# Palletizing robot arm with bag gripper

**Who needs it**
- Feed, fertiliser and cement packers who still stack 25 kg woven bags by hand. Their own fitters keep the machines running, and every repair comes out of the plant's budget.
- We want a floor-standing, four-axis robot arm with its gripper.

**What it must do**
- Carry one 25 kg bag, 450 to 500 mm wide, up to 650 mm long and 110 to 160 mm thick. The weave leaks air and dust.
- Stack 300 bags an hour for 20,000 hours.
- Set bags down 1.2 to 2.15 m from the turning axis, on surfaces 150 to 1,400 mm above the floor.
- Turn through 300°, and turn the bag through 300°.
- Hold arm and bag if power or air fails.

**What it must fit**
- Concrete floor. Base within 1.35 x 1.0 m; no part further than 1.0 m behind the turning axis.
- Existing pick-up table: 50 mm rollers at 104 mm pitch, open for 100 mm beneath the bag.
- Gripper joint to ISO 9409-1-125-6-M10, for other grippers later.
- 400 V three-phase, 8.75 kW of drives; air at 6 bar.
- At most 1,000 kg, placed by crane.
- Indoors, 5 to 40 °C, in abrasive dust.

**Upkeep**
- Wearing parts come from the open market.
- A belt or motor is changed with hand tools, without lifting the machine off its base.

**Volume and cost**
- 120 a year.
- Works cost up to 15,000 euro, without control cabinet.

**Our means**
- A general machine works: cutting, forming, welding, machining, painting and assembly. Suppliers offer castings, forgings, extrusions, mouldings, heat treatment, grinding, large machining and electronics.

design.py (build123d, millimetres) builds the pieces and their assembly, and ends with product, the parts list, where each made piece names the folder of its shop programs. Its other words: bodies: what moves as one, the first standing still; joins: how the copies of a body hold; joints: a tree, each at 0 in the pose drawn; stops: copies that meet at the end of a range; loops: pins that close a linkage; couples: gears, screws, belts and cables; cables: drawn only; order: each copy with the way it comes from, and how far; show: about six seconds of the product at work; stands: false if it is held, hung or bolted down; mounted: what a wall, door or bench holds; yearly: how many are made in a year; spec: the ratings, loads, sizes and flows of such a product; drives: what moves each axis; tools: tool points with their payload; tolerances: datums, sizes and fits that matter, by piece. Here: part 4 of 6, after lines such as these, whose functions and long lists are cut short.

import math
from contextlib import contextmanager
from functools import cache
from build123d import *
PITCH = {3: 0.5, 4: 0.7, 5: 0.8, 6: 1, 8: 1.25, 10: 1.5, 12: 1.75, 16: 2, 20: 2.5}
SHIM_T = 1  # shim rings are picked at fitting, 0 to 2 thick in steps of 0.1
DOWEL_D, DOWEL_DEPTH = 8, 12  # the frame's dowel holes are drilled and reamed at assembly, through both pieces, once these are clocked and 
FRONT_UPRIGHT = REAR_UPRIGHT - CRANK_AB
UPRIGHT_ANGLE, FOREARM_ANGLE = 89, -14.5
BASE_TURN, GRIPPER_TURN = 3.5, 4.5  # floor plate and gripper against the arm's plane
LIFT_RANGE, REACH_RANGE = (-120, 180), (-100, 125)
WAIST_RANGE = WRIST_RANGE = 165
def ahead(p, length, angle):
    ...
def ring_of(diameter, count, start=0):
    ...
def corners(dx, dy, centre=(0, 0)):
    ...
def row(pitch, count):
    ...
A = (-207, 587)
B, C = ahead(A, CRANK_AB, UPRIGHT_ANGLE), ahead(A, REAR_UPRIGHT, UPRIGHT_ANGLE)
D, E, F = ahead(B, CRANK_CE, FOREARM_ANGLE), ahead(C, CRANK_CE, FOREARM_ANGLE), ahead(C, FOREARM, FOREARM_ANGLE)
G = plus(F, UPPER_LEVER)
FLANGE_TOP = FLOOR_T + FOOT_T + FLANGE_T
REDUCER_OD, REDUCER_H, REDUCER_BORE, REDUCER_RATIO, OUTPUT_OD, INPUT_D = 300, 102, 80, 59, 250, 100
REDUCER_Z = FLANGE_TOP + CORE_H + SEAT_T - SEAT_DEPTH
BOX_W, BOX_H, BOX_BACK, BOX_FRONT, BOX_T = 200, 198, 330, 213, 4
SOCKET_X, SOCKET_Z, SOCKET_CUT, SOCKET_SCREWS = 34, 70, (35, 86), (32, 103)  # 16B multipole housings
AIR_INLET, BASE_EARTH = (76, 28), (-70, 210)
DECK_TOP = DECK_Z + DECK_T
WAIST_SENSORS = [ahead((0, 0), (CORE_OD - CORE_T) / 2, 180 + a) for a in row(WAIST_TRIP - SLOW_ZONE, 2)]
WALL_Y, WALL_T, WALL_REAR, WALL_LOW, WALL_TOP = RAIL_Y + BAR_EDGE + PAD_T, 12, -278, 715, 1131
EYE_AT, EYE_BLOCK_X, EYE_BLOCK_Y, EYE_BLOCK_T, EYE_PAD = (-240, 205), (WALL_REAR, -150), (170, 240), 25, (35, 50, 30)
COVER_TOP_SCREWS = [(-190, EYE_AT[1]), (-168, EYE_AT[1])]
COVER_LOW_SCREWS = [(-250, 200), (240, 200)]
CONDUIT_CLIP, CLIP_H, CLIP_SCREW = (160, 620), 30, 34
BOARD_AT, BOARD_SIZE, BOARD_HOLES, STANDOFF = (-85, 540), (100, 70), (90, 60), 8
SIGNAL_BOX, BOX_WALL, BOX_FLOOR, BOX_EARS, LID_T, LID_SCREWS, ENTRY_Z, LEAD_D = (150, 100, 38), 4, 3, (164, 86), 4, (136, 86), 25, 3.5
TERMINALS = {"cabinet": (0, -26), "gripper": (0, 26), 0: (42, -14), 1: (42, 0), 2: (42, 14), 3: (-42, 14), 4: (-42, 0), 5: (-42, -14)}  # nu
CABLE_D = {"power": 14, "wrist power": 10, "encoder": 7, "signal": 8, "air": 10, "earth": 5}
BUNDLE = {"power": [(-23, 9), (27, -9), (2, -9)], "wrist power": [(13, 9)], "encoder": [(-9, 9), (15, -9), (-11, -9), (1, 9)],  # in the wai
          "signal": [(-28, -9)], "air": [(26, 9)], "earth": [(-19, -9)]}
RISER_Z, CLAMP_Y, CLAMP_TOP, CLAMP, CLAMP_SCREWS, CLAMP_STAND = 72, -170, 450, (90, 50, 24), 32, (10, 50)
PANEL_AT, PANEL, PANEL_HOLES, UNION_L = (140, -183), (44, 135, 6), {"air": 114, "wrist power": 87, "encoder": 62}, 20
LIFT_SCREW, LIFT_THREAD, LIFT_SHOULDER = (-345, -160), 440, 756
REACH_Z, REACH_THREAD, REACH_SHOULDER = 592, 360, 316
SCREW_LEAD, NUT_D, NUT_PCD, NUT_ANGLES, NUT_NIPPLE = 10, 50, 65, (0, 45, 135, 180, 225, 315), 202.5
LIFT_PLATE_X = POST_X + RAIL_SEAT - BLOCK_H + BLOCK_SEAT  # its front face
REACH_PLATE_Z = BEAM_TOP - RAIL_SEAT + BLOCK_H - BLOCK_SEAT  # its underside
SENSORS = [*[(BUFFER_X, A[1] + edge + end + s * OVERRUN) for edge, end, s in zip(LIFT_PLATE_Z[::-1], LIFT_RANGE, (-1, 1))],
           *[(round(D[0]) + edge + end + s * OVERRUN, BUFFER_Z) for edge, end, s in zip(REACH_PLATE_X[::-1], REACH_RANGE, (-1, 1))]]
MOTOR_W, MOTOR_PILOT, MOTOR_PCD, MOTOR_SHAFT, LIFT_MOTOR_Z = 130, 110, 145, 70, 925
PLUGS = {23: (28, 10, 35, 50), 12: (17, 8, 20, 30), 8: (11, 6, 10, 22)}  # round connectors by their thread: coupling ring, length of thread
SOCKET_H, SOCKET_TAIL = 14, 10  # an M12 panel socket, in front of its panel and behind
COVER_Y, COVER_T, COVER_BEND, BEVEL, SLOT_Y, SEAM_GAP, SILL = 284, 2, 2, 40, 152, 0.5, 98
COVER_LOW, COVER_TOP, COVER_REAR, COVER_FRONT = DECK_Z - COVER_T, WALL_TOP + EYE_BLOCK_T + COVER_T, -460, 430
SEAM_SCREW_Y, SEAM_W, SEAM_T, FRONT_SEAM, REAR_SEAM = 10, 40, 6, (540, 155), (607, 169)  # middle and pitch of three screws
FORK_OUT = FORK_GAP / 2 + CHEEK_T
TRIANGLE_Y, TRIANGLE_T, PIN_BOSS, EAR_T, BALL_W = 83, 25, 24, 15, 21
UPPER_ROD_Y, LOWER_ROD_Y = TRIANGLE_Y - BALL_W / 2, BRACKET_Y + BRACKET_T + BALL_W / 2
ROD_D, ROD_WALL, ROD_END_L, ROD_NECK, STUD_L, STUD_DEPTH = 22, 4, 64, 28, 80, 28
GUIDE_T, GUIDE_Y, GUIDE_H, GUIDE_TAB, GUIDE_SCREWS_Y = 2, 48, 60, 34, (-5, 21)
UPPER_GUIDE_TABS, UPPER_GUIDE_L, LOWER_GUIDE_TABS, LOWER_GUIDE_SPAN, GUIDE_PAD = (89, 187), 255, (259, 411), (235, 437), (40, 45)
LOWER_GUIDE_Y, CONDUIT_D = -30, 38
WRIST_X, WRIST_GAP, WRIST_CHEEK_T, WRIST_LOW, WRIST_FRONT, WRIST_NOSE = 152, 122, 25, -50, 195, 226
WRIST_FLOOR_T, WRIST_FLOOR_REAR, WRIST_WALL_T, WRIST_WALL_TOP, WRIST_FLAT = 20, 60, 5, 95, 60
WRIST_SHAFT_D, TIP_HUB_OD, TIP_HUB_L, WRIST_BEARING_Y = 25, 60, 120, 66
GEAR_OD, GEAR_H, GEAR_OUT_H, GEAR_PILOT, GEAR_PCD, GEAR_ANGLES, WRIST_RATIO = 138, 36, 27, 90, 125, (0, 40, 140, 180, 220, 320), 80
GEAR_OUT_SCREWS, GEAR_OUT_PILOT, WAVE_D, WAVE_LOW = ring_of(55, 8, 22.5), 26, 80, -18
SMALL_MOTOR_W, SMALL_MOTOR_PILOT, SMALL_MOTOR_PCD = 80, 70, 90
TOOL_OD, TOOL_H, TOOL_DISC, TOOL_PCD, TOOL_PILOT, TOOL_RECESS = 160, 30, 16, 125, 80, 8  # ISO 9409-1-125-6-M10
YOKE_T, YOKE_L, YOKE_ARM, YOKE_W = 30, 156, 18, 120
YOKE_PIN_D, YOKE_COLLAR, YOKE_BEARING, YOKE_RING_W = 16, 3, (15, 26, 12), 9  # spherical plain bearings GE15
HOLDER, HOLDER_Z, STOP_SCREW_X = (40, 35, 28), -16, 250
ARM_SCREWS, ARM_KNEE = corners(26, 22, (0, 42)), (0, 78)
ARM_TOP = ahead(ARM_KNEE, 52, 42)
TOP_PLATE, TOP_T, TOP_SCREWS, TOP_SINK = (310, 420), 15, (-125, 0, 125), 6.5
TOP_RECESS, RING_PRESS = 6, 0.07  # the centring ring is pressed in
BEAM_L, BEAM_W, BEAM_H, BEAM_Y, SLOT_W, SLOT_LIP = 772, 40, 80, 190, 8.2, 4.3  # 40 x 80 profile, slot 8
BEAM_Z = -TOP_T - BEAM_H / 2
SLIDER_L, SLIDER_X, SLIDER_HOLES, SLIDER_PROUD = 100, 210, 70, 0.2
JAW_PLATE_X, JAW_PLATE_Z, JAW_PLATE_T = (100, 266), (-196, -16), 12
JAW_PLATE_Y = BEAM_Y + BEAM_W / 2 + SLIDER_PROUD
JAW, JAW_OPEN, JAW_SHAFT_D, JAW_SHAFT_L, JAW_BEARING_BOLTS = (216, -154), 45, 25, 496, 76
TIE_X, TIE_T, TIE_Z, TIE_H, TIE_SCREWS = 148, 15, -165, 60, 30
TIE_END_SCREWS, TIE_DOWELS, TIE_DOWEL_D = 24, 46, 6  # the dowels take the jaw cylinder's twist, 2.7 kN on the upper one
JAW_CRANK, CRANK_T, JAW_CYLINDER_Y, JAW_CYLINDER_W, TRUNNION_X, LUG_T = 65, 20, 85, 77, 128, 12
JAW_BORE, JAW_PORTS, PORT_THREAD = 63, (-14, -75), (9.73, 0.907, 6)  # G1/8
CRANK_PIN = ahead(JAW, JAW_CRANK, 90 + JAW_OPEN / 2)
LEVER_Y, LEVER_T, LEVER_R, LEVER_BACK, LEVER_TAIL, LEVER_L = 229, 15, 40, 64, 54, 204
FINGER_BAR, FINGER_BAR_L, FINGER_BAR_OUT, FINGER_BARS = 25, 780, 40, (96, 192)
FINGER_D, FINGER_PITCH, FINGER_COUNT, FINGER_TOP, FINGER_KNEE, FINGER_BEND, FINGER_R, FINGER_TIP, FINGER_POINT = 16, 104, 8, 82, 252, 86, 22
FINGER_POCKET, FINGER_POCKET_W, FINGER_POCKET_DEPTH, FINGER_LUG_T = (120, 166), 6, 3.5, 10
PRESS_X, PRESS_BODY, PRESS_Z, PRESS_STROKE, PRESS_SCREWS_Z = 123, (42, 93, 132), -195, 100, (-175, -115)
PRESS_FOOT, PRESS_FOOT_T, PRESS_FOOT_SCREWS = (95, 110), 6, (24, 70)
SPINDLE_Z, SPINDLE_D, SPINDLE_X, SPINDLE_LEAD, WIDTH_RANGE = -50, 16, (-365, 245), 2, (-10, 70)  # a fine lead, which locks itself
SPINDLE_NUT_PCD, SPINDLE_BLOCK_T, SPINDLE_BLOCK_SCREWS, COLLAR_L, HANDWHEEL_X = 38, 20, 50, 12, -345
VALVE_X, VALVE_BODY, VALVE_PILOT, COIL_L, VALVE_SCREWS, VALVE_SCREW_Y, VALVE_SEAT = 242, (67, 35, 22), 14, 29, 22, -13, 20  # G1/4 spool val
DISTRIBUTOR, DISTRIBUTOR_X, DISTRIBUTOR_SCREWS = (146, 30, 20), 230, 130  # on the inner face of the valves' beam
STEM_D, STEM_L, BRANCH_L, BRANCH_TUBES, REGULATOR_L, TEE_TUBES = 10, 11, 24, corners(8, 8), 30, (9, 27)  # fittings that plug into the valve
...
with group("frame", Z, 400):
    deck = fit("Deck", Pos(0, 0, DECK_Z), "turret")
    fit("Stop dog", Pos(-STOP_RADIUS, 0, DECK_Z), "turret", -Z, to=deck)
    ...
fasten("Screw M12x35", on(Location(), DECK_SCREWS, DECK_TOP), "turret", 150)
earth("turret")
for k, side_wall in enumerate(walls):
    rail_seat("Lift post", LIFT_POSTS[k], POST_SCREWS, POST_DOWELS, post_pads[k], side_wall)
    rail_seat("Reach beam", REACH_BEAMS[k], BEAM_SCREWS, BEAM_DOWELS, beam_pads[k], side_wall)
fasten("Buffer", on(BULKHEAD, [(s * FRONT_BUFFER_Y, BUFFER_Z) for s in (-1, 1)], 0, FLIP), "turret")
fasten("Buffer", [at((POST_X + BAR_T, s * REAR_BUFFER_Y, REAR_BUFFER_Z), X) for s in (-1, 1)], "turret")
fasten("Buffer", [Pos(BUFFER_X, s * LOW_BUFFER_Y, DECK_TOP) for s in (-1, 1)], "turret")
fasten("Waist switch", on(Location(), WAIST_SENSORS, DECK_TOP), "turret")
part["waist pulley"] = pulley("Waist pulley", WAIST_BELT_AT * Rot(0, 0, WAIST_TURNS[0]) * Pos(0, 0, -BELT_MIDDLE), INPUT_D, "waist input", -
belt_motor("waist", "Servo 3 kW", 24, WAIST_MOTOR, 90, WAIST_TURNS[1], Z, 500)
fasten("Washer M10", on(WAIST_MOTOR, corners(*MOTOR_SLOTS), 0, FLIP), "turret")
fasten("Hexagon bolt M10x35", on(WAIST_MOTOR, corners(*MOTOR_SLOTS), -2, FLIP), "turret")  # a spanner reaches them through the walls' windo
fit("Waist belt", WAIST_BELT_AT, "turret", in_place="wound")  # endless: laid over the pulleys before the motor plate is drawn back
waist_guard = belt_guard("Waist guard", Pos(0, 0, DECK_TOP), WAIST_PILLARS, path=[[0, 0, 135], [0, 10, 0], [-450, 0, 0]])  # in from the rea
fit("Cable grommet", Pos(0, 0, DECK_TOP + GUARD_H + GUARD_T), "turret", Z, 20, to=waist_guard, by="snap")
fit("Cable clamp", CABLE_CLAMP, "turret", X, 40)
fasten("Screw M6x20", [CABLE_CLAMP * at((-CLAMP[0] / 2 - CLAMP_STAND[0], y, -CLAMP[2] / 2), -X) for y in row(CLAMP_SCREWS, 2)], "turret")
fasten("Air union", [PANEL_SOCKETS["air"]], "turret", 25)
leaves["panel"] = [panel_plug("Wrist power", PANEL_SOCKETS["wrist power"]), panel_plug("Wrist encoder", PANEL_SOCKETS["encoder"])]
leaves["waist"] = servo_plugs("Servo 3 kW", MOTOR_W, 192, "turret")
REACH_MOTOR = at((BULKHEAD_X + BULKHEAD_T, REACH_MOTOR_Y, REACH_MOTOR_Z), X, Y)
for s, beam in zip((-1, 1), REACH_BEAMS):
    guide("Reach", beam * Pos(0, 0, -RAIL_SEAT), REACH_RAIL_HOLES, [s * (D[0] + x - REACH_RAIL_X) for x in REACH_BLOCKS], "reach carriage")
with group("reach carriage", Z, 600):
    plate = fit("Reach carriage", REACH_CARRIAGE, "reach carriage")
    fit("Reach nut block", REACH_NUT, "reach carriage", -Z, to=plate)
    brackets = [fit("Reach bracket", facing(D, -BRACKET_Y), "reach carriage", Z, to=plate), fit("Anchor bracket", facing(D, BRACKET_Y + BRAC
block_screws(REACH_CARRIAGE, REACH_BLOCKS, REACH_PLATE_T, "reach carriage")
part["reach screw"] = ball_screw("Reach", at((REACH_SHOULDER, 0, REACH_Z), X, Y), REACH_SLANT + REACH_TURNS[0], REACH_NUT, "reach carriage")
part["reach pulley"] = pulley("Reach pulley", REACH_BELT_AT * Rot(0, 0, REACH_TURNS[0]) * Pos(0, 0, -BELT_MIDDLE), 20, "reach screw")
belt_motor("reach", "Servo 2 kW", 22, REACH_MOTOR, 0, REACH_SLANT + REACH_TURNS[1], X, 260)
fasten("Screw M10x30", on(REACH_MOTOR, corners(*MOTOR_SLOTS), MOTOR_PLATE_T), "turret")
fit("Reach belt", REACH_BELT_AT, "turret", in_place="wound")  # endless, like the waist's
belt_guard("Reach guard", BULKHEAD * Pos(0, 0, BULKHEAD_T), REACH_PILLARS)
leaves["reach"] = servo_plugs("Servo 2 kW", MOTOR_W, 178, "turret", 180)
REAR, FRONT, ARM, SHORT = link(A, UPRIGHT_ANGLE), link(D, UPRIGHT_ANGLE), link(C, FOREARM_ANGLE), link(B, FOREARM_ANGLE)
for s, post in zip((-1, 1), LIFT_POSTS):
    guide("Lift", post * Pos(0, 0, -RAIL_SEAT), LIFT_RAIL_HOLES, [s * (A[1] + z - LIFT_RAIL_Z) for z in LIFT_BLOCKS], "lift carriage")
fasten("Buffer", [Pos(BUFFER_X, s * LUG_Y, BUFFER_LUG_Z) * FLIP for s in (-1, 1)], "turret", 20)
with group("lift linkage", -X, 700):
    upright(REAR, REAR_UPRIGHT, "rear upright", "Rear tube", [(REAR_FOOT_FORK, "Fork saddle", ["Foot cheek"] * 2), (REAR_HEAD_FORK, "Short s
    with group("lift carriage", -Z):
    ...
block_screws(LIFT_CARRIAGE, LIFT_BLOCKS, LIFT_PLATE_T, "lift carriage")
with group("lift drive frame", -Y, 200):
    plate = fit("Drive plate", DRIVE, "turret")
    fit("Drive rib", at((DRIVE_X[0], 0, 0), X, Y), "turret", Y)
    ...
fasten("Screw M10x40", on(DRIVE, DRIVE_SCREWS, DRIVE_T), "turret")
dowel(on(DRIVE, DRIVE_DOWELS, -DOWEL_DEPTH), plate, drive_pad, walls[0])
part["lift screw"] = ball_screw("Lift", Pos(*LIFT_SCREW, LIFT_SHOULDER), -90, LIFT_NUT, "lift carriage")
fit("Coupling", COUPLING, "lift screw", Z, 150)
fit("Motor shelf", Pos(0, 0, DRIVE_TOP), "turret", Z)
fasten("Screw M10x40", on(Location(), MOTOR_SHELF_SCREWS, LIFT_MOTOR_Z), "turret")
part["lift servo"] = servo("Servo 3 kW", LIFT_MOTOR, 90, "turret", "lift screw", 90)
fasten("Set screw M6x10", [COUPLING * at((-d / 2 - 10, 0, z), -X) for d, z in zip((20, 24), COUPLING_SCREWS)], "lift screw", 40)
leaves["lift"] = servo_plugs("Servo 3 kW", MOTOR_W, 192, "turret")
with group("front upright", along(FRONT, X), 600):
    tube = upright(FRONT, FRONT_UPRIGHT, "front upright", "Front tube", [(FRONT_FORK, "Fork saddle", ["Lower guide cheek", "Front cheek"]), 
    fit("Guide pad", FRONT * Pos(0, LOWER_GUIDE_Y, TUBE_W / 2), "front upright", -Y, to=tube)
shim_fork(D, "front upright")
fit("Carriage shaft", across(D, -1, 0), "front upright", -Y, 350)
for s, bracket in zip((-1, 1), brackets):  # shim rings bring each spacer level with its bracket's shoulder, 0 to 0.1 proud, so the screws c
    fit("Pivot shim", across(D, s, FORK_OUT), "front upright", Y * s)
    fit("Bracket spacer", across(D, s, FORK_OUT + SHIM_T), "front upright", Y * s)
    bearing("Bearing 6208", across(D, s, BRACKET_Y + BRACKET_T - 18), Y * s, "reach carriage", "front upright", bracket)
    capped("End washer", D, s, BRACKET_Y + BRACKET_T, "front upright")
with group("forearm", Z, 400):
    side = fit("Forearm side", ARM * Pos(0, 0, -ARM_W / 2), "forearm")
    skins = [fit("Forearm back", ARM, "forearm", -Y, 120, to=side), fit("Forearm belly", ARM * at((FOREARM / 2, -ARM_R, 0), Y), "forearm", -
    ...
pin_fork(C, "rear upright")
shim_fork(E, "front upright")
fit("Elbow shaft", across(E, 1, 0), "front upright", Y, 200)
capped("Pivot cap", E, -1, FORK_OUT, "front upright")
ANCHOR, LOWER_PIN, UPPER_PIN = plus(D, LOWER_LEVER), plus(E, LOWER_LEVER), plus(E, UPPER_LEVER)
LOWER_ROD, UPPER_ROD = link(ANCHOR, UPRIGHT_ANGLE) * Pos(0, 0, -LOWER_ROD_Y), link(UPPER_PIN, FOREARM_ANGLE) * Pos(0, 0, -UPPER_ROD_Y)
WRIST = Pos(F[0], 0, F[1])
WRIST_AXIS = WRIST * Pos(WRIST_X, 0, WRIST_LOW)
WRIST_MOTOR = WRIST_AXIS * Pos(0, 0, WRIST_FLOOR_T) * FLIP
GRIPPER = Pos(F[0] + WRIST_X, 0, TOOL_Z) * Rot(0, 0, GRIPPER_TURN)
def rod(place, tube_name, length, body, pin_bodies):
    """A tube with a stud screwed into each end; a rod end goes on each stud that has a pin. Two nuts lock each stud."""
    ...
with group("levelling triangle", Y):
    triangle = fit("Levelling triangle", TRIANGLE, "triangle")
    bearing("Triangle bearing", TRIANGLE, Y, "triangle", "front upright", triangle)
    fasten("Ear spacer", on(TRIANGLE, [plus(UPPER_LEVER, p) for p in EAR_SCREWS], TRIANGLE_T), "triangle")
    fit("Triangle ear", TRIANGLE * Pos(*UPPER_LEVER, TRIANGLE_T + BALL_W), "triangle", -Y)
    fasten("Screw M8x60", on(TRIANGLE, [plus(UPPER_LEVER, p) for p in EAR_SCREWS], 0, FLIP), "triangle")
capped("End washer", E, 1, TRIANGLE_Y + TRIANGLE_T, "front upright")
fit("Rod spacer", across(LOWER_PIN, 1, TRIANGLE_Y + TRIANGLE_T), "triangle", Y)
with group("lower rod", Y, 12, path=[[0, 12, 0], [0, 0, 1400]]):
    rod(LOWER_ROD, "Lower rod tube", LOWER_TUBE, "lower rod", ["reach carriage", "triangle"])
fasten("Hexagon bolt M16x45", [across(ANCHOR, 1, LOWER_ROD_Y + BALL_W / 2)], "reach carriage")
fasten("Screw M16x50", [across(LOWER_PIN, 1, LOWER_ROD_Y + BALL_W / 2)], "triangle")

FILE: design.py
with group("wrist", X, 400):
    floor = fit("Wrist floor", WRIST_AXIS, "wrist")
    nose = fit("Wrist wall", WRIST_AXIS * Pos(0, 0, WRIST_FLOOR_T), "wrist", Z, to=floor)
    cheeks = [fit(name, facing(F, y), "wrist", way, to=[floor, nose]) for name, y, way in (("Near wrist cheek", -WRIST_GAP / 2, -Y), ("Far wrist cheek", WRIST_GAP / 2 + WRIST_CHEEK_T, Y))]
    fit("Stop holder", WRIST * Pos(WRIST_NOSE, 0, HOLDER_Z), "wrist", X, to=nose)
    part["wrist gear"] = put([copy("Wrist reducer case", WRIST_AXIS, "wrist"), copy("Wrist reducer output", WRIST_AXIS * Rot(0, 0, GRIPPER_TURN), "gripper"), copy("Wave generator", WRIST_AXIS, "wrist rotor")], -Z)
    # 12 N m, 11 kN each, on 19 of thread that yields at 17 kN where welding has softened it; the case slips at 620 N m, twice its peak
    fasten("Screw M6x55", on(WRIST_AXIS, [ahead((0, 0), GEAR_PCD / 2, a) for a in GEAR_ANGLES], -GEAR_H, FLIP), "wrist")
    part["wrist servo"] = servo("Wrist servo", WRIST_MOTOR, 180, "wrist", "wrist rotor")
    fasten("Screw M6x16", [WRIST_AXIS * Pos(0, 0, WAVE_LOW) * FLIP], "wrist rotor", 70)
    leaves["wrist"] = servo_plugs("Wrist servo", SMALL_MOTOR_W, 149, "wrist", 180)
    fit("Tool flange", GRIPPER, "gripper", -Z)
    fasten("Screw M10x25", on(GRIPPER, GEAR_OUT_SCREWS, TOOL_RECESS + 10, FLIP), "gripper")
    fit("Cable arm", WRIST * facing((WRIST_NOSE, 0), 0), "wrist", X)
    fasten("Screw M5x8", [WRIST * at((WRIST_NOSE + 2, y, z), X) for y, z in ARM_SCREWS], "wrist")
    fasten("Screw M12x140", [WRIST * Pos(STOP_SCREW_X, 0, HOLDER_Z) * FLIP], "wrist")
fit("Wrist shaft", across(F, -1, 0), "forearm", -Y, 200)
for s, cheek_ in zip((-1, 1), cheeks):  # shimmed to the cheeks' shoulders like the front upright's foot
    fit("Wrist shim", across(F, s, TIP_HUB_L / 2), "forearm", Y * s)
    fit("Wrist spacer", across(F, s, TIP_HUB_L / 2 + SHIM_T), "forearm", Y * s)
    bearing("Bearing 6205", across(F, s, WRIST_BEARING_Y), Y * s, "wrist", "forearm", cheek_)
    capped("Small end washer", F, s, WRIST_BEARING_Y + 15, "forearm")
with group("upper rod", Z, 300):
    upper_tube = rod(UPPER_ROD, "Upper rod tube", UPPER_TUBE, "upper rod", ["triangle", None])
    yoke = fit("Rod yoke", link(G, FOREARM_ANGLE) * Rot(-90, 0, 0), "upper rod", along(ARM, X))
fasten("Screw M16x60", [across(UPPER_PIN, 1, TRIANGLE_Y + TRIANGLE_T)], "triangle")
for s, cheek_ in zip((-1, 1), cheeks):
    seat_y = YOKE_W / 2 + YOKE_COLLAR
    fit("Yoke pin", across(G, s, YOKE_W / 2), "upper rod", Y * s, to=yoke, by="press")
    bearing("Yoke bearing", across(G, s, seat_y + YOKE_BEARING[2] / 2), Y * s, "wrist", "upper rod", cheek_)
    fit("Yoke washer", across(G, s, seat_y + YOKE_BEARING[2]), "upper rod", Y * s)
    fasten("Screw M8x16", [across(G, s, seat_y + YOKE_BEARING[2] + 2)], "upper rod")

# ---- Gripper
SPINDLE = GRIPPER * at((0, 0, SPINDLE_Z), X, Y)
CARRIERS = {"front": GRIPPER, "rear": GRIPPER * Rot(0, 0, 180)}
VALVES = [GRIPPER * Pos(s * VALVE_X, -BEAM_Y - VALVE_SCREW_Y, VALVE_BODY[2] / 2 - TOP_T) for s in (1, -1)]
COILS = {"open": VALVES[0] * COIL_AT[1], "shut": VALVES[0] * COIL_AT[-1], "press": VALVES[1] * COIL_AT[-1]}
JUNCTION = GRIPPER * at((DISTRIBUTOR_X, BEAM_W / 2 - BEAM_Y, BEAM_Z - BEAM_W / 2), Y, X)
TEE, PRESSURE_SWITCH, REGULATOR = VALVES[0] * VALVE_INLET * Rot(0, 0, 75), VALVES[1] * VALVE_INLET * Rot(0, 0, -75), VALVES[1] * VALVE_OUTLETS[0]
JAW_BRANCHES, PRESS_BRANCHES = [VALVES[0] * p for p in VALVE_OUTLETS], [REGULATOR * Pos(0, 0, REGULATOR_L), VALVES[1] * VALVE_OUTLETS[1]]
PRESSES = {f"{end} {hand} press": place * Rot(0, 0, 90 - 90 * s) * Pos(s * PRESS_X, JAW_PLATE_Y + JAW_PLATE_T, PRESS_Z) for end, place in CARRIERS.items() for hand, s in (("left", 1), ("right", -1))}
CYLINDERS = {end: place * at((TRUNNION_X, JAW_CYLINDER_Y, CRANK_PIN[1]), X, Z) for end, place in CARRIERS.items()}


def collar(x):
    return fit("Clamp collar", SPINDLE * Pos(0, 0, x - COLLAR_L / 2), "handwheel", along(SPINDLE) * math.copysign(1, x), 400, to=spindle, by="clamp")


def plug(name, place, outlet):
    return fit(name, place, "gripper", along(place), 30, to=outlet, by="press")  # a push-in fitting's collet grips the stem


def jaw_carrier(end, place):
    body, jaw, out, beside = f"{end} carrier", f"{end} jaw", along(place, X), along(place, Y)
    tie = place * at((TIE_X, 0, TIE_Z), X, Y)
    bar = fit("Carrier tie", tie, body)
    fit("Spindle nut block", place * at((TIE_X, 0, SPINDLE_Z), X, Y), body, -out)
    fasten("Screw M6x30", on(tie, corners(28, TIE_SCREWS), TIE_T), body)
    eye = place * at((CRANK_PIN[0], JAW_CYLINDER_Y, CRANK_PIN[1]), Y, -X)
    for outboard, y in enumerate(lug_rows()):
        if outboard:
            part[f"{end} cylinder"] = put([copy("Jaw cylinder", CYLINDERS[end], f"{end} cylinder"), copy("Jaw piston", CYLINDERS[end], f"{end} piston")], beside, 200)
            put([copy("Piston eye", eye, f"{end} piston"), copy("Piston eye ball", eye, jaw)], out)
        with group(f"{end} lug {outboard + 1}", beside, 200):
            lug = fit("Trunnion lug", place * facing((0, 0), y + LUG_T / 2), body)
            fit("Trunnion bush", place * facing((TRUNNION_X, CRANK_PIN[1]), y + LUG_T / 2), body, -beside, to=lug, by="press")
        fasten("Screw M6x30", on(tie, [(y, z) for z in row(TIE_SCREWS, 2)], TIE_T), body)
    fasten("Check valve", [CYLINDERS[end] * p for p in JAW_PORT_PLACES], f"{end} cylinder")
    for s, hand in ((1, "left"), (-1, "right")):
        inner, outer = lambda p: place * across(p, s, JAW_PLATE_Y) * FLIP, lambda p: place * across(p, s, JAW_PLATE_Y + JAW_PLATE_T)
        press, pad = PRESSES[f"{end} {hand} press"], f"{end} {hand} press"
        for p in tie_end(TIE_DOWELS):
            fit("Tie dowel", place * across(p, s, JAW_PLATE_Y - DOWEL_DEPTH), body, beside * s, 30, to=bar, by="press")
        with group(f"{end} {hand} jaw plate", beside * s):
            fit("Jaw plate", place * facing((0, 0), s * JAW_PLATE_Y + JAW_PLATE_T * (s > 0)), body)
            put([copy("Jaw bearing housing", inner(JAW), body), copy("Jaw bearing insert", inner(JAW) * Rot(0, 0, 90 * s), jaw)], -beside * s)
            fasten("Screw M6x16", on(inner(JAW), [(x, 0) for x in row(JAW_BEARING_BOLTS, 2)], 8), body)
            part[pad] = put([copy("Press cylinder", press, body), copy("Press slide", press, pad)], beside * s)
            fasten("Screw M6x20", [inner((PRESS_X, z)) for z in PRESS_SCREWS_Z], body)
            fasten("Flow valve", on(press, PRESS_PORTS, PRESS_BODY[2]), body)
            fit("Press foot", press * Pos(0, PRESS_BODY[1] / 2, -11), pad, -Z)
            fasten("Hexagon bolt M6x12", on(press, corners(*PRESS_FOOT_SCREWS, (0, PRESS_BODY[1] / 2)), -11 - PRESS_FOOT_T, FLIP), pad)
            put([copy("Slot slider", place * across((SLIDER_X, BEAM_Z + z), s, JAW_PLATE_Y), body) for z in row(BEAM_W, 2)], -beside * s)
            fasten("Screw M5x20", [outer(p) for p in slider_screws()], body)
        fasten("Screw M6x25", [outer(p) for p in tie_end(TIE_END_SCREWS)], body)
    crank = place * at((JAW[0], JAW_CYLINDER_Y + 7, JAW[1]), Y, (CRANK_PIN[0] - JAW[0], 0, CRANK_PIN[1] - JAW[1]))
    arm = fit("Jaw crank", crank, jaw, out, 150)
    fasten("Screw M10x30", [eye * FLIP * Pos(0, 0, 7)], jaw)
    bush = fit("Locking bush", crank, jaw, beside, 40, to=arm, by="clamp")
    axle = fit("Jaw shaft", place * across(JAW, 1, 0), jaw, beside, 520, to=bush, by="clamp")
    fasten("Set screw M5x6", [place * Pos(JAW[0], s * (JAW_PLATE_Y - 21), JAW[1] + JAW_SHAFT_D / 2 + 6) for s in (1, -1)], jaw, 30)
    swing = place * link(JAW, JAW_OPEN)
    for s in (1, -1):
        lever = fit("Swing lever", swing * Pos(0, 0, s * (LEVER_Y + LEVER_T / 2) - LEVER_T / 2), jaw, -beside * s)
        fit("Locking bush", place * across(JAW, -s, LEVER_Y - 3), jaw, -beside * s, to=[lever, axle], by="clamp")
    with group(f"{end} comb", -along(swing, Y), 200):
        bars = [swing * at((FINGER_BAR_OUT, -y, 0), X, Z) for y in FINGER_BARS]
        fingers = [swing * Pos(FINGER_BAR_OUT - FINGER_BAR - FINGER_D / 2, 0, z) for z in row(FINGER_PITCH, FINGER_COUNT)]
        lugs_ = [p * at((0, -FINGER_BARS[1] - FINGER_BAR / 2, 0), -Y, X) for p in fingers]
        put([copy("Finger", p, jaw) for p in fingers])
        put([copy("Finger lug", p, jaw) for p in lugs_], along(swing, Y), 150)
        fit("Finger bar", bars[0], jaw, along(swing, X))
        fasten("Countersunk screw M6x40", on(bars[0], [(x, 0) for x in row(FINGER_PITCH, FINGER_COUNT)]), jaw)
        fit("Lower finger bar", bars[1], jaw, along(swing, X))
        fasten("Hexagon bolt M6x25", [p * Pos((FINGER_D + FINGER_BAR) / 2, 0, FINGER_LUG_T) for p in lugs_], jaw)
    for name, x, y in zip(("Screw M6x45", "Screw M6x35"), (LEVER_BACK, LEVER_TAIL), FINGER_BARS):
        fasten(name, [swing * at((x, -y, z), X) for z in row(2 * LEVER_Y + LEVER_T, 2)], jaw)


with group("gripper", -Z):
    top_plate = fit("Top plate", GRIPPER, "gripper")
    fit("Centring ring", GRIPPER * Pos(0, 0, -TOP_RECESS), "gripper", Z, to=top_plate, by="press")
    fit("Dowel", GRIPPER * Pos(TOOL_PCD / 2, 0, 1 - TOP_T), "gripper", Z, to=top_plate, by="press")
    for s in (-1, 1):
        with group(f"beam {s + 2}", -Z):
            fit("Gripper beam", GRIPPER * Pos(0, s * BEAM_Y, BEAM_Z), "gripper")
            for x in TOP_SCREWS:
                fit("Slot nut M8", GRIPPER * Pos(x, s * BEAM_Y, -TOP_T - SLOT_LIP), "gripper", along(GRIPPER, X), 550)
        fasten("Screw M8x20", on(GRIPPER, [(x, s * BEAM_Y) for x in TOP_SCREWS], -TOP_SINK), "gripper")
    for valve, s, name in zip(VALVES, (1, -1), ("jaw valve", "press valve")):
        feet = on(valve, [(s * x, VALVE_SCREW_Y) for x in row(VALVE_SCREWS, 2)], -VALVE_BODY[2] / 2)
        for foot in feet:
            fit("Slot nut M4", foot * Pos(0, 0, -SLOT_LIP), "gripper", along(valve, X) * s, 200)
        with group(name, Z, 80):
            if name == "jaw valve":
                block = put([copy("Jaw valve", valve, "gripper"), *[copy("Jaw valve coil", COILS[way], "gripper") for way in ("open", "shut")]])[0]
                plug("Supply tee", TEE, block)
                for branch in JAW_BRANCHES:
                    plug("Hose branch", branch, block)
            else:
                block = put([copy("Air valve", valve, "gripper"), copy("Valve coil", COILS["press"], "gripper")])[0]
                plug("Pressure switch", PRESSURE_SWITCH, block)
                for branch, outlet in zip(PRESS_BRANCHES, (plug("Press regulator", REGULATOR, block), block)):
                    plug("Hose branch", branch, outlet)
        fasten("Screw M4x30", [foot * Pos(0, 0, VALVE_SEAT) for foot in feet], "gripper")
    feet = on(JUNCTION, [(x, 0) for x in row(DISTRIBUTOR_SCREWS, 2)])
    for foot in feet:
        fit("Slot nut M4", foot * Pos(0, 0, -SLOT_LIP), "gripper", along(JUNCTION, X), 250)
    fit("Distributor", JUNCTION, "gripper", along(JUNCTION))
    fasten("Screw M4x30", [foot * Pos(0, 0, DISTRIBUTOR[2]) for foot in feet], "gripper")
    leaves["leads"] = [plugged("Lead plug", 8, JUNCTION * p, "gripper") for p in LEAD_PORTS]
    leaves["trunk"] = plugged("Gripper plug", 12, JUNCTION * TRUNK_PORT * Rot(0, 0, -90), "gripper", True)
    with group("spindle", -Z):
        block = fit("Spindle bearing block", SPINDLE * Pos(0, 0, -SPINDLE_BLOCK_T / 2), "gripper")
        fit("Spindle bush", SPINDLE * Pos(0, 0, -SPINDLE_BLOCK_T / 2), "gripper", along(SPINDLE), to=block, by="press")
        spindle = fit("Width spindle", SPINDLE, "handwheel", -along(SPINDLE), 300)
        for s in (1, -1):
            collar(s * (SPINDLE_BLOCK_T + COLLAR_L + 0.2) / 2)
        inner_stops = [collar(s * (TIE_X - SPINDLE_BLOCK_T + WIDTH_RANGE[0] - COLLAR_L / 2)) for s in (1, -1)]
    fasten("Screw M6x20", on(GRIPPER, [(0, y) for y in row(SPINDLE_BLOCK_SCREWS, 2)], -TOP_RECESS), "gripper")
    outer_stops = []
    for (end, place), s, nut_name in zip(CARRIERS.items(), (1, -1), ("Right-hand nut", "Left-hand nut")):
        with group(f"{end} carrier", along(place, X), 450):
            jaw_carrier(end, place)
        seat_ = place * at((TIE_X, 0, SPINDLE_Z), X, Y)
        fit(nut_name, seat_, f"{end} carrier", along(seat_), 260)
        fasten("Screw M5x20", on(seat_, ring_of(SPINDLE_NUT_PCD, 2), 8), f"{end} carrier")
        outer_stops.append(collar(s * (TIE_X + 8 + WIDTH_RANGE[1] + COLLAR_L / 2)))
        for y in (-BEAM_Y, BEAM_Y):
            fit("Beam cap", place * at((BEAM_L / 2, y, BEAM_Z), X, Y), "gripper", along(place, X), to=f"Gripper beam-{1 + (y * s > 0)}", by="press")
    wheel = SPINDLE * Pos(0, 0, HANDWHEEL_X) * FLIP
    fit("Handwheel", wheel, "handwheel", along(wheel))
    fasten("Set screw M5x6", [wheel * at((0, 12, 6), Y)], "handwheel")
fasten("Screw M10x30", on(GRIPPER, ring_of(TOOL_PCD, 6, 30), -TOP_T, FLIP), "gripper")

# ---- Conduit guides, switches, board and covers
GUIDES = {"Upper": FRONT * Pos(FRONT_UPRIGHT, 0, FORK_OUT), "Lower": FRONT * Pos(0, LOWER_GUIDE_Y, FORK_OUT)}
GUIDE_TIES = [("Lower", LOWER_GUIDE_TABS[1]), *[("Upper", -x) for x in UPPER_GUIDE_TABS[::-1]]]
ROD_TIES = [(230, 40), (475, 5), (690, -80), (875, -80), (1195, 15)]  # along the rod, and how far round it the conduit lies
CONDUIT_AT_GUIDE, CONDUIT_AT_ROD = (GUIDE_Y + CONDUIT_D / 2 + 0.5, 38), (0, (ROD_D + CONDUIT_D) / 2 + 0.5)
for (name, place), tabs in zip(GUIDES.items(), ([-x for x in UPPER_GUIDE_TABS], LOWER_GUIDE_TABS)):
    fit(f"{name} conduit guide", place, "front upright", -Y)
    fasten("Screw M6x10", on(place, [(x, y) for x in tabs for y in GUIDE_SCREWS_Y], GUIDE_T), "front upright")
for name, x in GUIDE_TIES:
    fit("Guide tie", GUIDES[name] * at((x, 0, 0), X, Y), "front upright", to=f"{name} conduit guide-1", by="tie", in_place="tied")
for x, turn in ROD_TIES:
    fit("Rod tie", UPPER_ROD * at((x, 0, 0), X, Y) * Rot(0, 0, -turn), "upper rod", to=upper_tube, by="tie", in_place="tied")
WRIST_LINES = [(CABLE_D["signal"], (14.5, 3)), (CABLE_D["air"], (24.5, 4.5))]  # across and above the cable arm's crest
CREST = WRIST * Pos(WRIST_NOSE + ARM_TOP[0], 0, ARM_TOP[1])
fit("Wrist tie", CREST * at((0, 0, 0), X, Y), "wrist", to="Cable arm-1", by="tie", in_place="tied")
CLIP = facing(CONDUIT_CLIP, -WALL_Y - WALL_T)
fit("Conduit clip", CLIP, "turret", -Y)
fasten("Screw M6x16", on(CLIP, [(0, CLIP_SCREW)], 7), "turret")
ENCLOSURE = at((BOARD_AT[0], WALL_Y + WALL_T, BOARD_AT[1]), Y, -X)
BOARD = ENCLOSURE * Pos(0, 0, STANDOFF)
fasten("Proximity switch", [across(p, 1, WALL_Y + WALL_T) for p in SENSORS], "turret")
with group("signal box", Y, 80):
    fit("Signal box", ENCLOSURE, "turret")
    for entry in BOX_GLANDS:
        fasten("Cable gland", [ENCLOSURE * entry], "turret", 15)
    leaves.update({name: panel_plug(name.title(), ENCLOSURE * entry) for name, entry in BOX_SOCKETS.items()})
    fit("Signal board", BOARD, "turret", Y)
    fasten("Screw M3x6", on(BOARD, corners(*BOARD_HOLES), 1.6), "turret")
fasten("Screw M5x10", on(ENCLOSURE, corners(*BOX_EARS), BOX_FLOOR), "turret")
fit("Signal box lid", ENCLOSURE * Pos(0, 0, SIGNAL_BOX[2]), "turret", Y, 30)
fasten("Screw M4x12", on(ENCLOSURE, corners(*LID_SCREWS), SIGNAL_BOX[2] + LID_T), "turret")
fasten("Eye bolt M16", [FRONT_EYE * Rot(0, 0, 90)], "turret")
FRONT_STRIP, REAR_STRIP = at((COVER_FRONT - COVER_T, 0, FRONT_SEAM[0]), X, -Z), at((COVER_REAR + COVER_T, 0, REAR_SEAM[0]), -X, Z)
for name, s in (("Near", -1), ("Far", 1)):
    place = facing((0, 0), s * COVER_Y)
    with group(f"{name.lower()} cover", Y * s, 350):
        tray = fit(f"{name} cover", place, "turret")
        rims = [fit(f"{name} {end} rim", place, "turret", -Y * s, to=tray) for end in ("front", "rear")]
        joins.append([*rims, "weld"])
        if s < 0:
            fit("Front seam strip", FRONT_STRIP, "turret", Y, to=rims[0])
            fit("Rear seam strip", REAR_STRIP, "turret", Y, to=rims[1])
    fasten("Screw M6x12", [Pos(x, s * y, COVER_TOP) for x, y in COVER_TOP_SCREWS], "turret")
    fasten("Screw M6x12", [Pos(x, s * y, COVER_LOW) * FLIP for x, y in COVER_LOW_SCREWS], "turret")
    fasten("Eye bolt M16", [Pos(EYE_AT[0], s * EYE_AT[1], COVER_TOP)], "turret")
for place, seam in ((FRONT_STRIP, FRONT_SEAM), (REAR_STRIP, REAR_SEAM)):
    fasten("Screw M6x8", on(place, [(x, SEAM_SCREW_Y) for x in row(seam[1], 3)], COVER_T), "turret")


# ======== Joints
def hinge(name, on_, moves, where, axis=Y, **more):
    return {"name": name, "type": "hinge", "on": on_, "moves": moves, "at": where if len(where) == 3 else [where[0], 0, where[1]], "axis": list(axis), **more}


def slide(name, on_, moves, where, axis, span, **more):
    return {"name": name, "type": "slide", "on": on_, "moves": moves, "at": where, "axis": list(axis), "range": list(span), **more}


def loop(one, other, where, axis=Y):
    return {"between": [one, other], "at": where if len(where) == 3 else [where[0], 0, where[1]], "axis": list(axis)}


TURNS_PER_MM = 360 / SPINDLE_LEAD
joints = [
    hinge("waist", "base", "turret", [0, 0, REDUCER_Z + 35], Z, range=[BASE_TURN - WAIST_RANGE, BASE_TURN + WAIST_RANGE]),
    hinge("waist input", "turret", "waist input", [0, 0, REDUCER_Z + REDUCER_H], Z),
    hinge("waist rotor", "turret", "waist rotor", point(WAIST_MOTOR), Z),
    slide("reach", "turret", "reach carriage", [D[0], 0, REACH_PLATE_Z], X, REACH_RANGE),
    hinge("reach screw", "turret", "reach screw", [REACH_SHOULDER, 0, REACH_Z], X),
    hinge("reach rotor", "turret", "reach rotor", point(REACH_MOTOR), X),
    slide("lift", "turret", "lift carriage", [LIFT_PLATE_X, 0, A[1]], Z, LIFT_RANGE),
    hinge("lift screw", "turret", "lift screw", [*LIFT_SCREW, LIFT_SHOULDER], Z),
    hinge("rear foot", "lift carriage", "rear upright", A),
    hinge("front foot", "reach carriage", "front upright", D),
    hinge("short link", "front upright", "short link", D),
    hinge("elbow", "front upright", "forearm", E),
    hinge("triangle", "front upright", "triangle", [E[0], TRIANGLE_Y + TRIANGLE_T / 2, E[1]]),
    hinge("lower rod", "reach carriage", "lower rod", point(LOWER_ROD)),
    hinge("upper rod", "triangle", "upper rod", point(UPPER_ROD)),
    hinge("wrist pivot", "forearm", "wrist", F),
    hinge("wrist", "wrist", "gripper", point(WRIST_AXIS, (0, 0, -GEAR_H)), Z, range=[-WRIST_RANGE - GRIPPER_TURN, WRIST_RANGE - GRIPPER_TURN]),
    hinge("wrist rotor", "wrist", "wrist rotor", point(WRIST_MOTOR), Z),
    hinge("handwheel", "gripper", "handwheel", point(SPINDLE), along(SPINDLE), range=[v * TURNS_PER_MM for v in WIDTH_RANGE]),
]
loops = [loop("short link", "rear upright", B), loop("forearm", "rear upright", C), loop("lower rod", "triangle", point(LOWER_ROD, (FRONT_UPRIGHT, 0, 0))), loop("upper rod", "wrist", G)]
couples = [
    {"follows": "waist input", "drive": "waist", "ratio": REDUCER_RATIO, "between": [part["waist reducer"][2], part["waist reducer"][0]], "unit": True},
    {"follows": "waist rotor", "drive": "waist input", "between": [part["waist motor pulley"], part["waist pulley"]], "belt": "Waist belt-1"},
    {"follows": "reach screw", "drive": "reach", "ratio": -360 / SCREW_LEAD, "between": list(part["reach screw"]), "unit": True},
    {"follows": "reach rotor", "drive": "reach screw", "between": [part["reach motor pulley"], part["reach pulley"]], "belt": "Reach belt-1"},
    {"follows": "lift screw", "drive": "lift", "ratio": -360 / SCREW_LEAD, "between": list(part["lift screw"]), "unit": True},
    {"follows": "wrist rotor", "drive": "wrist", "ratio": -WRIST_RATIO, "between": [part["wrist gear"][2], part["wrist gear"][1]], "unit": True},
]
# Waist: 14.3 N m x 56/24 x 59 x 0.8. Reach: 9.55 N m x 32/24 and lift: 14.3 N m, on a 10 mm lead at 0.9. Wrist: 2.4 N m x 80 x 0.7, held to the reducer's 118 and 304 N m.
drives = [
    {"joint": "waist", "by": part["waist servo"], "rated": 1575, "peak": 3900, "speed": 100, "brake": True},
    {"joint": "reach", "by": part["reach servo"], "rated": 7000, "peak": 17000, "speed": 250, "brake": True},
    {"joint": "lift", "by": part["lift servo"], "rated": 8000, "peak": 22000, "speed": 300, "brake": True},
    {"joint": "wrist", "by": part["wrist servo"], "rated": 118, "peak": 304, "speed": 225, "brake": True},
]
stops = []
for k, ((end, place), nut) in enumerate(zip(CARRIERS.items(), ("Right-hand nut-1", "Left-hand nut-1"))):
    carrier, pin = f"{end} carrier", point(place, (CRANK_PIN[0], JAW_CYLINDER_Y, CRANK_PIN[1]))
    joints += [
        slide(f"{end} width", "gripper", carrier, point(place, (SLIDER_X, 0, BEAM_Z)), along(place, X), WIDTH_RANGE),
        hinge(f"{end} jaw", carrier, f"{end} jaw", point(place, (JAW[0], 0, JAW[1])), along(place, Y), range=[0, JAW_OPEN]),
        hinge(f"{end} trunnion", carrier, f"{end} cylinder", point(CYLINDERS[end]), along(place, Y)),
        slide(f"{end} stroke", f"{end} cylinder", f"{end} piston", point(CYLINDERS[end]), along(place, X), (0, 50)),
    ]
    loops.append(loop(f"{end} piston", f"{end} jaw", pin, along(place, Y)))
    couples.append({"follows": f"{end} width", "drive": "handwheel", "ratio": 1 / TURNS_PER_MM, "between": [nut, spindle], "unit": True})
    stops += [{"joint": f"{end} width", "at": WIDTH_RANGE[0], "between": [f"Spindle nut block-{k + 1}", inner_stops[k]]}, {"joint": f"{end} width", "at": WIDTH_RANGE[1], "between": [nut, outer_stops[k]]}]
    drives.append({"joint": f"{end} jaw", "by": part[f"{end} cylinder"], "rated": 93, "peak": 112, "speed": 150})  # 63 bore at 5 and 6 bar on the crank; the check valves' throttles set the speed
for pad, place in PRESSES.items():
    joints.append(slide(pad, pad.split()[0] + " carrier", pad, point(place, (0, PRESS_BODY[1] / 2, 0)), -Z, (0, PRESS_STROKE)))
    drives.append({"joint": pad, "by": part[pad], "rated": 98, "peak": 98, "speed": 300})  # 25 bore at 2 bar: bag and presses ask a third of the jaws' torque

# ======== Cables and air lines
def laid(radius, *legs):
    """Stations along straight runs with rounded corners; a leg is a body, a place and its corners there."""
    corner = [(body, (place * Pos(*p)).position) for body, place, *points in legs for p in points]
    corner[1:-1] = [b for a, b, c in zip(corner, corner[1:], corner[2:]) if (b[1] - a[1]).get_angle(c[1] - b[1]) > 0.1]
    ways = [b[1] - a[1] for a, b in zip(corner, corner[1:])]
    units = [w.normalized() for w in ways]
    slopes = [0, *[math.tan(math.radians(u.get_angle(v)) / 2) for u, v in zip(units, units[1:])], 0]
    room = [0.98 * w.length / max(a + b, 1e-6) for w, a, b in zip(ways, slopes, slopes[1:])]
    stations = [(*corner[0], units[0])]
    for k, (body, p) in enumerate(corner[1:-1], 1):
        u, v, r = units[k - 1], units[k], min(radius, room[k - 1], room[k])
        middle = p + (v - u).normalized() * r * (math.hypot(1, slopes[k]) - 1)
        stations += [(body, p - u * r * slopes[k], u), (body, middle, (u + v).normalized()), (body, p + v * r * slopes[k], v)]
    return stations + [(*corner[-1], units[-1])]


def beside(stations, up, aside):
    """The same way, for a line that lies off its middle."""
    return [(body, p + u.cross(Y).normalized() * up + u.cross(Y).cross(u).normalized() * aside, u) for body, p, u in stations]


def cable(d, finish, *runs):
    stations = [s for run in runs for s in run]
    kept = [stations[0], *[s for s, before in zip(stations[1:-1], stations) if min((s[1] - before[1]).length, (s[1] - stations[-1][1]).length) > 3], stations[-1]]
    return {"d": d, "finish": finish, "through": [[body, [round(v, 2) for v in p], [round(v, 4) for v in u]] for body, p, u in kept]}


HERE, TUBE_TOP, BEND = Location(), REDUCER_Z + 205, 3.4  # BEND: in diameters
POWER, WRIST_POWER, ENCODER, SIGNAL, AIR, EARTH = zip(CABLE_D.values(), ("orange rubber", "#9aa0b8 rubber", "black rubber", "black rubber", "#dfe6dc plastic", "green-yellow plastic"))


def riser(d, x, y, start):
    """From the connector box through the pedestal, up the reducer's hollow shaft, and over in an open bow to the clamp."""
    bow = -CLAMP_Y / 2 + y
    return (laid(BEND * d, ("base", BASE, start, (start[0], 285, start[2]), (x, 200, RISER_Z + y), (x, y, RISER_Z + y), (x, y, REDUCER_Z + 15)))
            + laid(bow, ("turret", HERE, (x, y, TUBE_TOP), (x, y, CLAMP_TOP + bow), (x, CLAMP_Y - y, CLAMP_TOP + bow), (x, CLAMP_Y - y, CLAMP_TOP - CLAMP[2]))))


def off_the_clamp(slot, z):
    x, y = slot
    return "turret", HERE, (x, CLAMP_Y - y, CLAMP_TOP - CLAMP[2]), (x, CLAMP_Y - y, z)


def pin_of(side, k):
    return side * SOCKET_X, BOX_BACK - 12, FLANGE_TOP + SOCKET_Z + 17 * k


def into(body, place, lead):
    """The last corner before a plug or fitting that looks along z, and its mouth."""
    return body, place, (0, 0, lead), (0, 0, 0)


def out_of(body, place, lead):
    return body, place, (0, 0, 0), (0, 0, lead)


def to_plug(kind, slot, start, level, mouth, lead, way=lambda x, y, z: []):
    """A line from the base to its plug on the turning frame. way gives the corners after the first, from the last one before the plug."""
    return cable(*kind, riser(kind[0], *slot, start), laid(BEND * kind[0], off_the_clamp(slot, level), ("turret", HERE, *way(*point(mouth, (0, 0, lead)))), into("turret", mouth, lead)))


ties = [("front upright", p) for p in places["Guide tie"]] + [("upper rod", p) for p in places["Rod tie"]]
held = [(body, (p * Pos(*(CONDUIT_AT_ROD if body == "upper rod" else CONDUIT_AT_GUIDE))).position, along(p)) for body, p in ties]
arch = laid(135, ("front upright", Pos(held[2][1]), (0, 0, 0), tuple(held[2][2] * 35)), ("triangle", Pos(E[0], 0, E[1]), (-190, -105, 205), (-40, 50, 240), (240, 45, 215)), ("upper rod", Pos(held[3][1]), tuple(held[3][2] * -50), (0, 0, 0)))
bight = laid(135, ("turret", CLIP * Pos(0, 0, CLIP_H), (30, 0, 0), (-235, 0, 0), (-200, 200, -12)), ("front upright", Pos(held[0][1]), tuple(held[0][2] * -235), (0, 0, 0)))


def round_the_rod(one, other):
    """Halfway between two ties, where the conduit winds round the rod."""
    (x0, turn0), (x1, turn1) = one, other
    place, r = UPPER_ROD * at(((x0 + x1) / 2, 0, 0), X, Y) * Rot(0, 0, -(turn0 + turn1) / 2), CONDUIT_AT_ROD[1] + 2
    return "upper rod", (place * Pos(0, r)).position, along(place, Vector(1.5 * r * math.radians(turn1 - turn0), 0, x1 - x0)).normalized()


winding = [s for one, other, tie in zip(ROD_TIES, ROD_TIES[1:], held[4:]) for s in (round_the_rod(one, other), tie)]
conduit = [*bight, held[1], *arch, *winding, ("upper rod", (UPPER_ROD * Pos(1258, 22, 26)).position, along(UPPER_ROD * Rot(0, 0, 13), X))]


def up_the_arm(d, z, up, aside, *legs):
    """At the height z through the near wall's window, and on inside the conduit."""
    inside = beside(conduit, up, aside)
    x, y, top = inside[0][1]
    return laid(BEND * d, *legs, ("turret", HERE, (x + 50 - up, y, z), (x + 50 - up, y, top), (x, y, top))) + inside[1:]


def off_the_rod(d, run, *legs):
    body, end, way = run[-1]
    return run + laid(6 * d, (body, Pos(end), (0, 0, 0), tuple(way * 35)), *legs)[1:]


# Rails, from the cabinet through the two multipole sockets:
#   400 V three-phase, 16 A a pin: one drive and one breaker for each servo; reach 17 A peak, waist and lift 26 A peak on 4 x 2.5 mm2 (two pins a phase), wrist 7 A peak on 4 x 1 mm2.
#   24 V, 5 A, switched by the safety relay: the four spring-applied brakes, 1 A each, on a pair in each power cable. Each pair runs through the brake output of its own drive, in series with the relay.
#     So a brake is open only while its drive is enabled and holds torque, and closes when that drive trips or loses its supply.
#     The four drives' ready contacts lie in the relay's loop with the stop button: any of them takes torque and this rail away from all axes.
#   5 V, 0.3 A from each drive: its motor's absolute encoder, on a screened cable of its own.
#   24 V, 1.5 A: the signal board in its sealed box. Behind its fuse it feeds the slides' four limit switches and the two waist switches, and through the gripper's distributor the pressure switch
#     and the jaws' reed switches (controller inputs). The three valve coils (controller outputs, 0.13 A each: jaws open, jaws shut, presses down) plug into the same distributor.
#   Earth, 6 mm2: a screw on the base flange and one on the deck, each with a wire of its own; every motor also has the earth core of its power cable.
#   Air, 6 bar: one 10 mm hose to both valves. The jaws' valve has two coils and a detent: a pulse shifts it, and it stays there if a coil, a lead or the 24 V fails.
#     The other works the four presses, downward through the regulator; its spring raises them.
#     Each port of a jaw cylinder has a check valve that only pressure in the other line opens, so without air the jaws stay as they are, and the pressure switch stops the robot.
#     The stop button, or the loss of 24 V, vents the hose by the dump valve at the cabinet.
# All lines are robot cable for 360 degrees of twist a metre. At the waist nothing holds them over the 0.92 m from the sockets to the clamp: 180 degrees a metre, or 275 on riser and bow alone.
cables = [cable(CONDUIT_D, "black plastic", conduit)]
for k, (kind, slots, side, (lift_z, reach_x, waist_z)) in enumerate(((POWER, BUNDLE["power"], -1, (366, 78, 335)), (ENCODER, BUNDLE["encoder"], 1, (384, 55, 315)))):
    cables += [
        to_plug(kind, slots[0], pin_of(side, 1), lift_z, leaves["lift"][k], 30, lambda x, y, z: [(slots[0][0], -268, lift_z), (x, -268, lift_z), (x, -268, LIFT_MOTOR_Z + 20)]),
        to_plug(kind, slots[1], pin_of(side, 0), 374, leaves["reach"][k], 52, lambda x, y, z: [(reach_x, -100, 374), (reach_x, 110, 374)]),
        to_plug(kind, slots[2], pin_of(side, -1), waist_z, leaves["waist"][k], 35, lambda x, y, z: [(x, -138, waist_z)]),
    ]
for k, (kind, slot, side) in enumerate((("wrist power", BUNDLE["wrist power"][0], 1), ("encoder", BUNDLE["encoder"][3], -1))):
    d, level = CABLE_D[kind], DECK_TOP + PANEL_HOLES[kind]
    cables.append(to_plug((d, WRIST_POWER[1]), slot, pin_of(-side, 2), level, leaves["panel"][k], 20))
    run = up_the_arm(d, level, -7, 7 * side, out_of("turret", PANEL_SOCKETS[kind] * FLIP * Pos(0, 0, SOCKET_TAIL), 40))
    cables.append(cable(d, WRIST_POWER[1], off_the_rod(d, run, ("upper rod", UPPER_ROD, (1355, 60, UPPER_ROD_Y - 9.6 * side)), into("wrist", leaves["wrist"][k], 65))))  # the bow over the yoke is the slack for the lowered forearm


def to_header(name, entry, lead):
    """Inside the signal box, from a gland or socket to the plug on its header."""
    return ("turret", ENCLOSURE * entry, (0, 0, -lead)), ("turret", ENCLOSURE, (*TERMINALS[name], ENTRY_Z), (*TERMINALS[name], STANDOFF + 1.6))


signal, air, bond = (BUNDLE[kind][0] for kind in ("signal", "air", "earth"))
cables.append(cable(*EARTH, laid(17, ("base", BASE, pin_of(-1, -2), (-SOCKET_X, 290, pin_of(-1, -2)[2])), ("base", EARTHS["base"], (38, 0, 3.2), (18, 0, 3.2)))))
cables.append(cable(*EARTH, riser(EARTH[0], *bond, pin_of(-1, -2)), laid(17, off_the_clamp(bond, DECK_TOP + 3.2), ("turret", EARTHS["turret"], (18, 0, 3.2)))))
cables.append(to_plug(SIGNAL, signal, pin_of(1, -2), 385, leaves["cabinet"], 61, lambda x, y, z: [(-60, -90, z)]))
cables.append(to_plug(AIR, air, (AIR_INLET[0], BOX_BACK - BOX_T - 8, FLANGE_TOP + AIR_INLET[1]), DECK_TOP + PANEL_HOLES["air"], PANEL_SOCKETS["air"] * Pos(0, 0, UNION_L), 20))
for name, entry in BOX_SOCKETS.items():
    cables.append(cable(4, "black rubber", laid(14, ("turret", ENCLOSURE * entry, (0, 0, -SOCKET_TAIL)), *to_header(name, entry, 21))))
for k, (x, y) in enumerate(WAIST_SENSORS):
    z, n = 370 + 5 * k, len(SENSORS) + k
    way = ("turret", HERE, (x, y, DECK_TOP + 18), (x, y, z), (-125, 150, z), (-95, 190, z), (-95, 264, z), (45 - 8 * k, 264, z + 20))
    cables.append(cable(LEAD_D, "black rubber", laid(12, way, ("turret", ENCLOSURE * BOX_GLANDS[n], (0, 0, 55 - 8 * k)), *to_header(n, BOX_GLANDS[n], 14))))
for k, ((x, z), lead) in enumerate(zip(SENSORS, (75, 60, 45, 125))):
    gland, y = ENCLOSURE * BOX_GLANDS[k], WALL_Y + WALL_T
    way = ("turret", HERE, (x, y + 18, z), (x, y + 36, z), (point(gland, (0, 0, lead))[0], y + 36, z))
    cables.append(cable(LEAD_D, "black rubber", laid(12, way, ("turret", gland, (0, 0, lead)), *to_header(k, BOX_GLANDS[k], 14))))


def over_the_wrist(line, run, *legs):
    """Down through the yoke to the tie on the cable arm; the loop beyond it is the slack for the wrist's turn."""
    d, (y, z) = line
    return off_the_rod(d, run, ("upper rod", UPPER_ROD, (1378, 36, UPPER_ROD_Y - y)), ("wrist", CREST, (-72, y, z), (0, y, z))) + laid(11 * d, ("wrist", CREST, (0, y, z), (67 - y, y, z)), *legs)[1:]


def gripper_lead(k, *legs):
    return cable(3, "black rubber", laid(20, out_of("gripper", leaves["leads"][k], 18 + 4 * k), *legs))


def tube_of(fitting, k):
    return fitting * at((20, 0, TEE_TUBES[k]), X)


# The lines on the gripper are cut to lie low toward its rim, since it turns under the rising forearm: in the far top corner they clear it by 14, as the beams do.
run = up_the_arm(SIGNAL[0], 440, 7, -7, out_of("turret", leaves["gripper"], 41), ("turret", HERE, (100, 100, 405), (100, -200, 440)))
cables.append(cable(*SIGNAL, over_the_wrist(WRIST_LINES[0], run, ("wrist", WRIST, (305, 250, 108), (300, 250, 2), (258, 50, 2), (258, 50, 100), (325, 36, 100), (305, 0, -35)), ("gripper", GRIPPER, (200, -20, 45)), into("gripper", leaves["trunk"], 60))))
run = up_the_arm(AIR[0], DECK_TOP + PANEL_HOLES["air"], 7, 7, out_of("turret", PANEL_SOCKETS["air"] * FLIP * Pos(0, 0, UNION_L), 30))
cables.append(cable(*AIR, over_the_wrist(WRIST_LINES[1], run, ("wrist", WRIST, (295, 440, 150), (325, 440, -55)), ("gripper", GRIPPER, (150, 40, 50), (110, -190, 32)), into("gripper", tube_of(TEE, 0), 70))))
cables.append(cable(8, AIR[1], laid(600, out_of("gripper", tube_of(PRESSURE_SWITCH, 1), 170), into("gripper", tube_of(TEE, 1), 170))))
reed = lambda end: (f"{end} cylinder", CYLINDERS[end], (60, 0, -45), (JAW_CYLINDER_W / 2, 0, -45))
cables += [
    gripper_lead(0, ("gripper", GRIPPER, (158, -125, -45), (158, -125, 14), (-60, -135, 60), (-304, -105, 0)), into("gripper", COILS["press"] * COIL_LEAD, 8)),
    gripper_lead(1, ("gripper", GRIPPER, (168, -119, -45), (168, -119, 24), (-60, -190, 24)), into("gripper", tube_of(PRESSURE_SWITCH, 0), 80)),
    gripper_lead(2, ("gripper", GRIPPER, (180, -119, -42)), into("gripper", COILS["shut"] * COIL_LEAD, 15)),
    gripper_lead(3, ("gripper", GRIPPER, (170, -90, -90), (60, -120, -40), (-20, -120, -21)), reed("rear")),
    gripper_lead(4, ("gripper", GRIPPER, (290, -40, -30), (290, 130, -25), (185, 130, -25)), reed("front")),
    gripper_lead(5, ("gripper", GRIPPER, (304, -95, -60)), into("gripper", COILS["open"] * COIL_LEAD, 22)),
]
for n, (end, port, pilot) in enumerate((end, port, pilot) for end in ("rear", "front") for port in (0, 1) for pilot in (0, 1)):
    (d, height), branch, check = CHECK_PORTS[pilot], JAW_BRANCHES[port ^ pilot], CYLINDERS[end] * JAW_PORT_PLACES[port]
    tube, lane, x = BRANCH_TUBES[2 * (end == "rear") + pilot], 7 * n - 108, TRUNNION_X + JAW_PORTS[port] - 23 + 9 * pilot
    foot = point(CARRIERS[end].inverse() * check, (0, 0, height))[2]
    cables.append(cable(d, AIR[1], laid(BEND * d, ("gripper", branch, (*tube, BRANCH_L), (*tube, BRANCH_L + 26 + 7 * n)), ("gripper", GRIPPER, (175, lane, -30), (x if end == "front" else -x, lane, -30)),
                                        (f"{end} carrier", CARRIERS[end], (x, 22, -30), (x, 22, foot)), (f"{end} cylinder", check, (40, 0, height), (22, 0, height)))))
for port, branch in enumerate(PRESS_BRANCHES):
    for k, ((pad, place), tube) in enumerate(zip(PRESSES.items(), BRANCH_TUBES)):
        top = (*PRESS_PORTS[port], PRESS_BODY[2] + 34)
        x, y, _ = point(GRIPPER.inverse() * place, top)
        lift = 7 * k + 3 * port
        way = [(-150 - 14 * port, 20, 22 + lift), (x / 2 - 40, 140 - 12 * port, 22 + lift)] if y > 0 else [(-140, -75 - 20 * port, 14 + lift), (x / 2 - 40, -150 - 12 * port, 24 + lift)]
        cables.append(cable(6, AIR[1], laid(45, ("gripper", branch, (*tube, BRANCH_L), (*tube, BRANCH_L + 45)), ("gripper", GRIPPER, *way), (pad.split()[0] + " carrier", place, (*top[:2], top[2] + 32), top))))

jaws = lambda angle: {f"{end} jaw": angle for end in CARRIERS}
pads = lambda stroke: {pad: stroke for pad in PRESSES}
show = [
    {"move": {"lift": 110, "reach": 20}, "seconds": 0.7},
    {"move": jaws(JAW_OPEN), "seconds": 0.5},
    {"move": pads(90), "seconds": 0.5},
    {"move": {"lift": -70, "reach": -30}, "seconds": 1},
    {"move": {"waist": 90, "wrist": -90, "reach": 70}, "seconds": 1.5},
    {"move": {"lift": 60}, "seconds": 0.7},
    {"move": {**jaws(0), **pads(0)}, "seconds": 0.5},
    {"move": {"lift": 0, "reach": 0, "waist": 0, "wrist": 0}, "seconds": 1.5},
]


# ======== Pieces
def copies(name, shape):
    return [place * shape for place in places[name]]


def made(folder, material, finish, **more):
    return {"folder": folder, "material": material, "finish": finish, **more}


def bought(name, material, finish, grams, **more):
    return {"bought": name, "material": material, "finish": finish, "grams": grams, **more}


def standard(name, finish="blackened steel"):
    return {"bought": name, "finish": finish}


def thread(d, start, end, male=False, pitch=None):
    return {"male": male, "d": d, "pitch": pitch or PITCH[d], "from": list(start), "to": list(end)}


def holes(d, points, z0, z1):
    return [thread(d, (x, y, z0), (x, y, z1)) for x, y in points]


def stub(d, place):
    """The thread of a round connector's socket."""
    return thread(d, point(place), point(place, (0, 0, -PLUGS[d][1] - 2)), True, 1)


def round_plug(d, kind, grams, finish="black plastic"):
    return bought(f"keyed round plug M{d}, {kind}, IP67", "zinc" if d > 12 else "PA6", finish, grams, threads=[thread(d, (0, 0, -PLUGS[d][1]), (0, 0, 0), pitch=1)])


def panel_socket(kind):
    return bought(f"keyed round socket M12 for a panel, with its lead, {kind}, IP67", "brass", "nickel", 25, threads=[stub(12, Pos(0, 0, SOCKET_H)), thread(16, (0, 0, 0), (0, 0, -SOCKET_TAIL), True, 1.5)])


def port(d, place, depth, pitch=None):
    return thread(d, point(place), point(place, (0, 0, -depth)), pitch=pitch)


STEEL, SHEET, ALUMINIUM = "mild steel S235", "steel DC01", "aluminium 6061-T6"
CREAM, WHITE, BLUE, RED, GREY, BLACKENED, ANODISED = "#e4ddcd paint", "#ccd0e4 paint", "#2f62d2 paint", "#9e1b28 paint", "#a2a4a6 paint", "blackened steel", "aluminium"

if __name__ == "__main__":
    assembly = Compound(children=[
        *copies("Floor plate", make_floor_plate()),  # Floor plate
        *copies("Base flange", make_base_flange()),  # Base flange
        *copies("Foot strip", make_foot_strip()),  # Foot strip
        *copies("Bolt sleeve", make_bolt_sleeve()),  # Bolt sleeve
        *copies("Pedestal core", make_pedestal_core()),  # Pedestal core
        *copies("Bearing seat", make_bearing_seat()),  # Bearing seat
        *copies("Stop post", make_stop_post()),  # Stop post
        *copies("Stop chock", make_stop_chock()),  # Stop chock
        *copies("Waist cam", make_waist_cam()),  # Waist cam
        *copies("Deck", make_deck()),  # Deck
        *copies("Stop dog", make_stop_dog()),  # Stop dog
        *copies("Clamp stand", make_clamp_stand()),  # Clamp stand
        *copies("Plug panel", make_plug_panel()),  # Plug panel
        *copies("Motor stand", make_motor_stand()),  # Motor stand
        *copies("Drive side wall", make_drive_side_wall()),  # Drive side wall
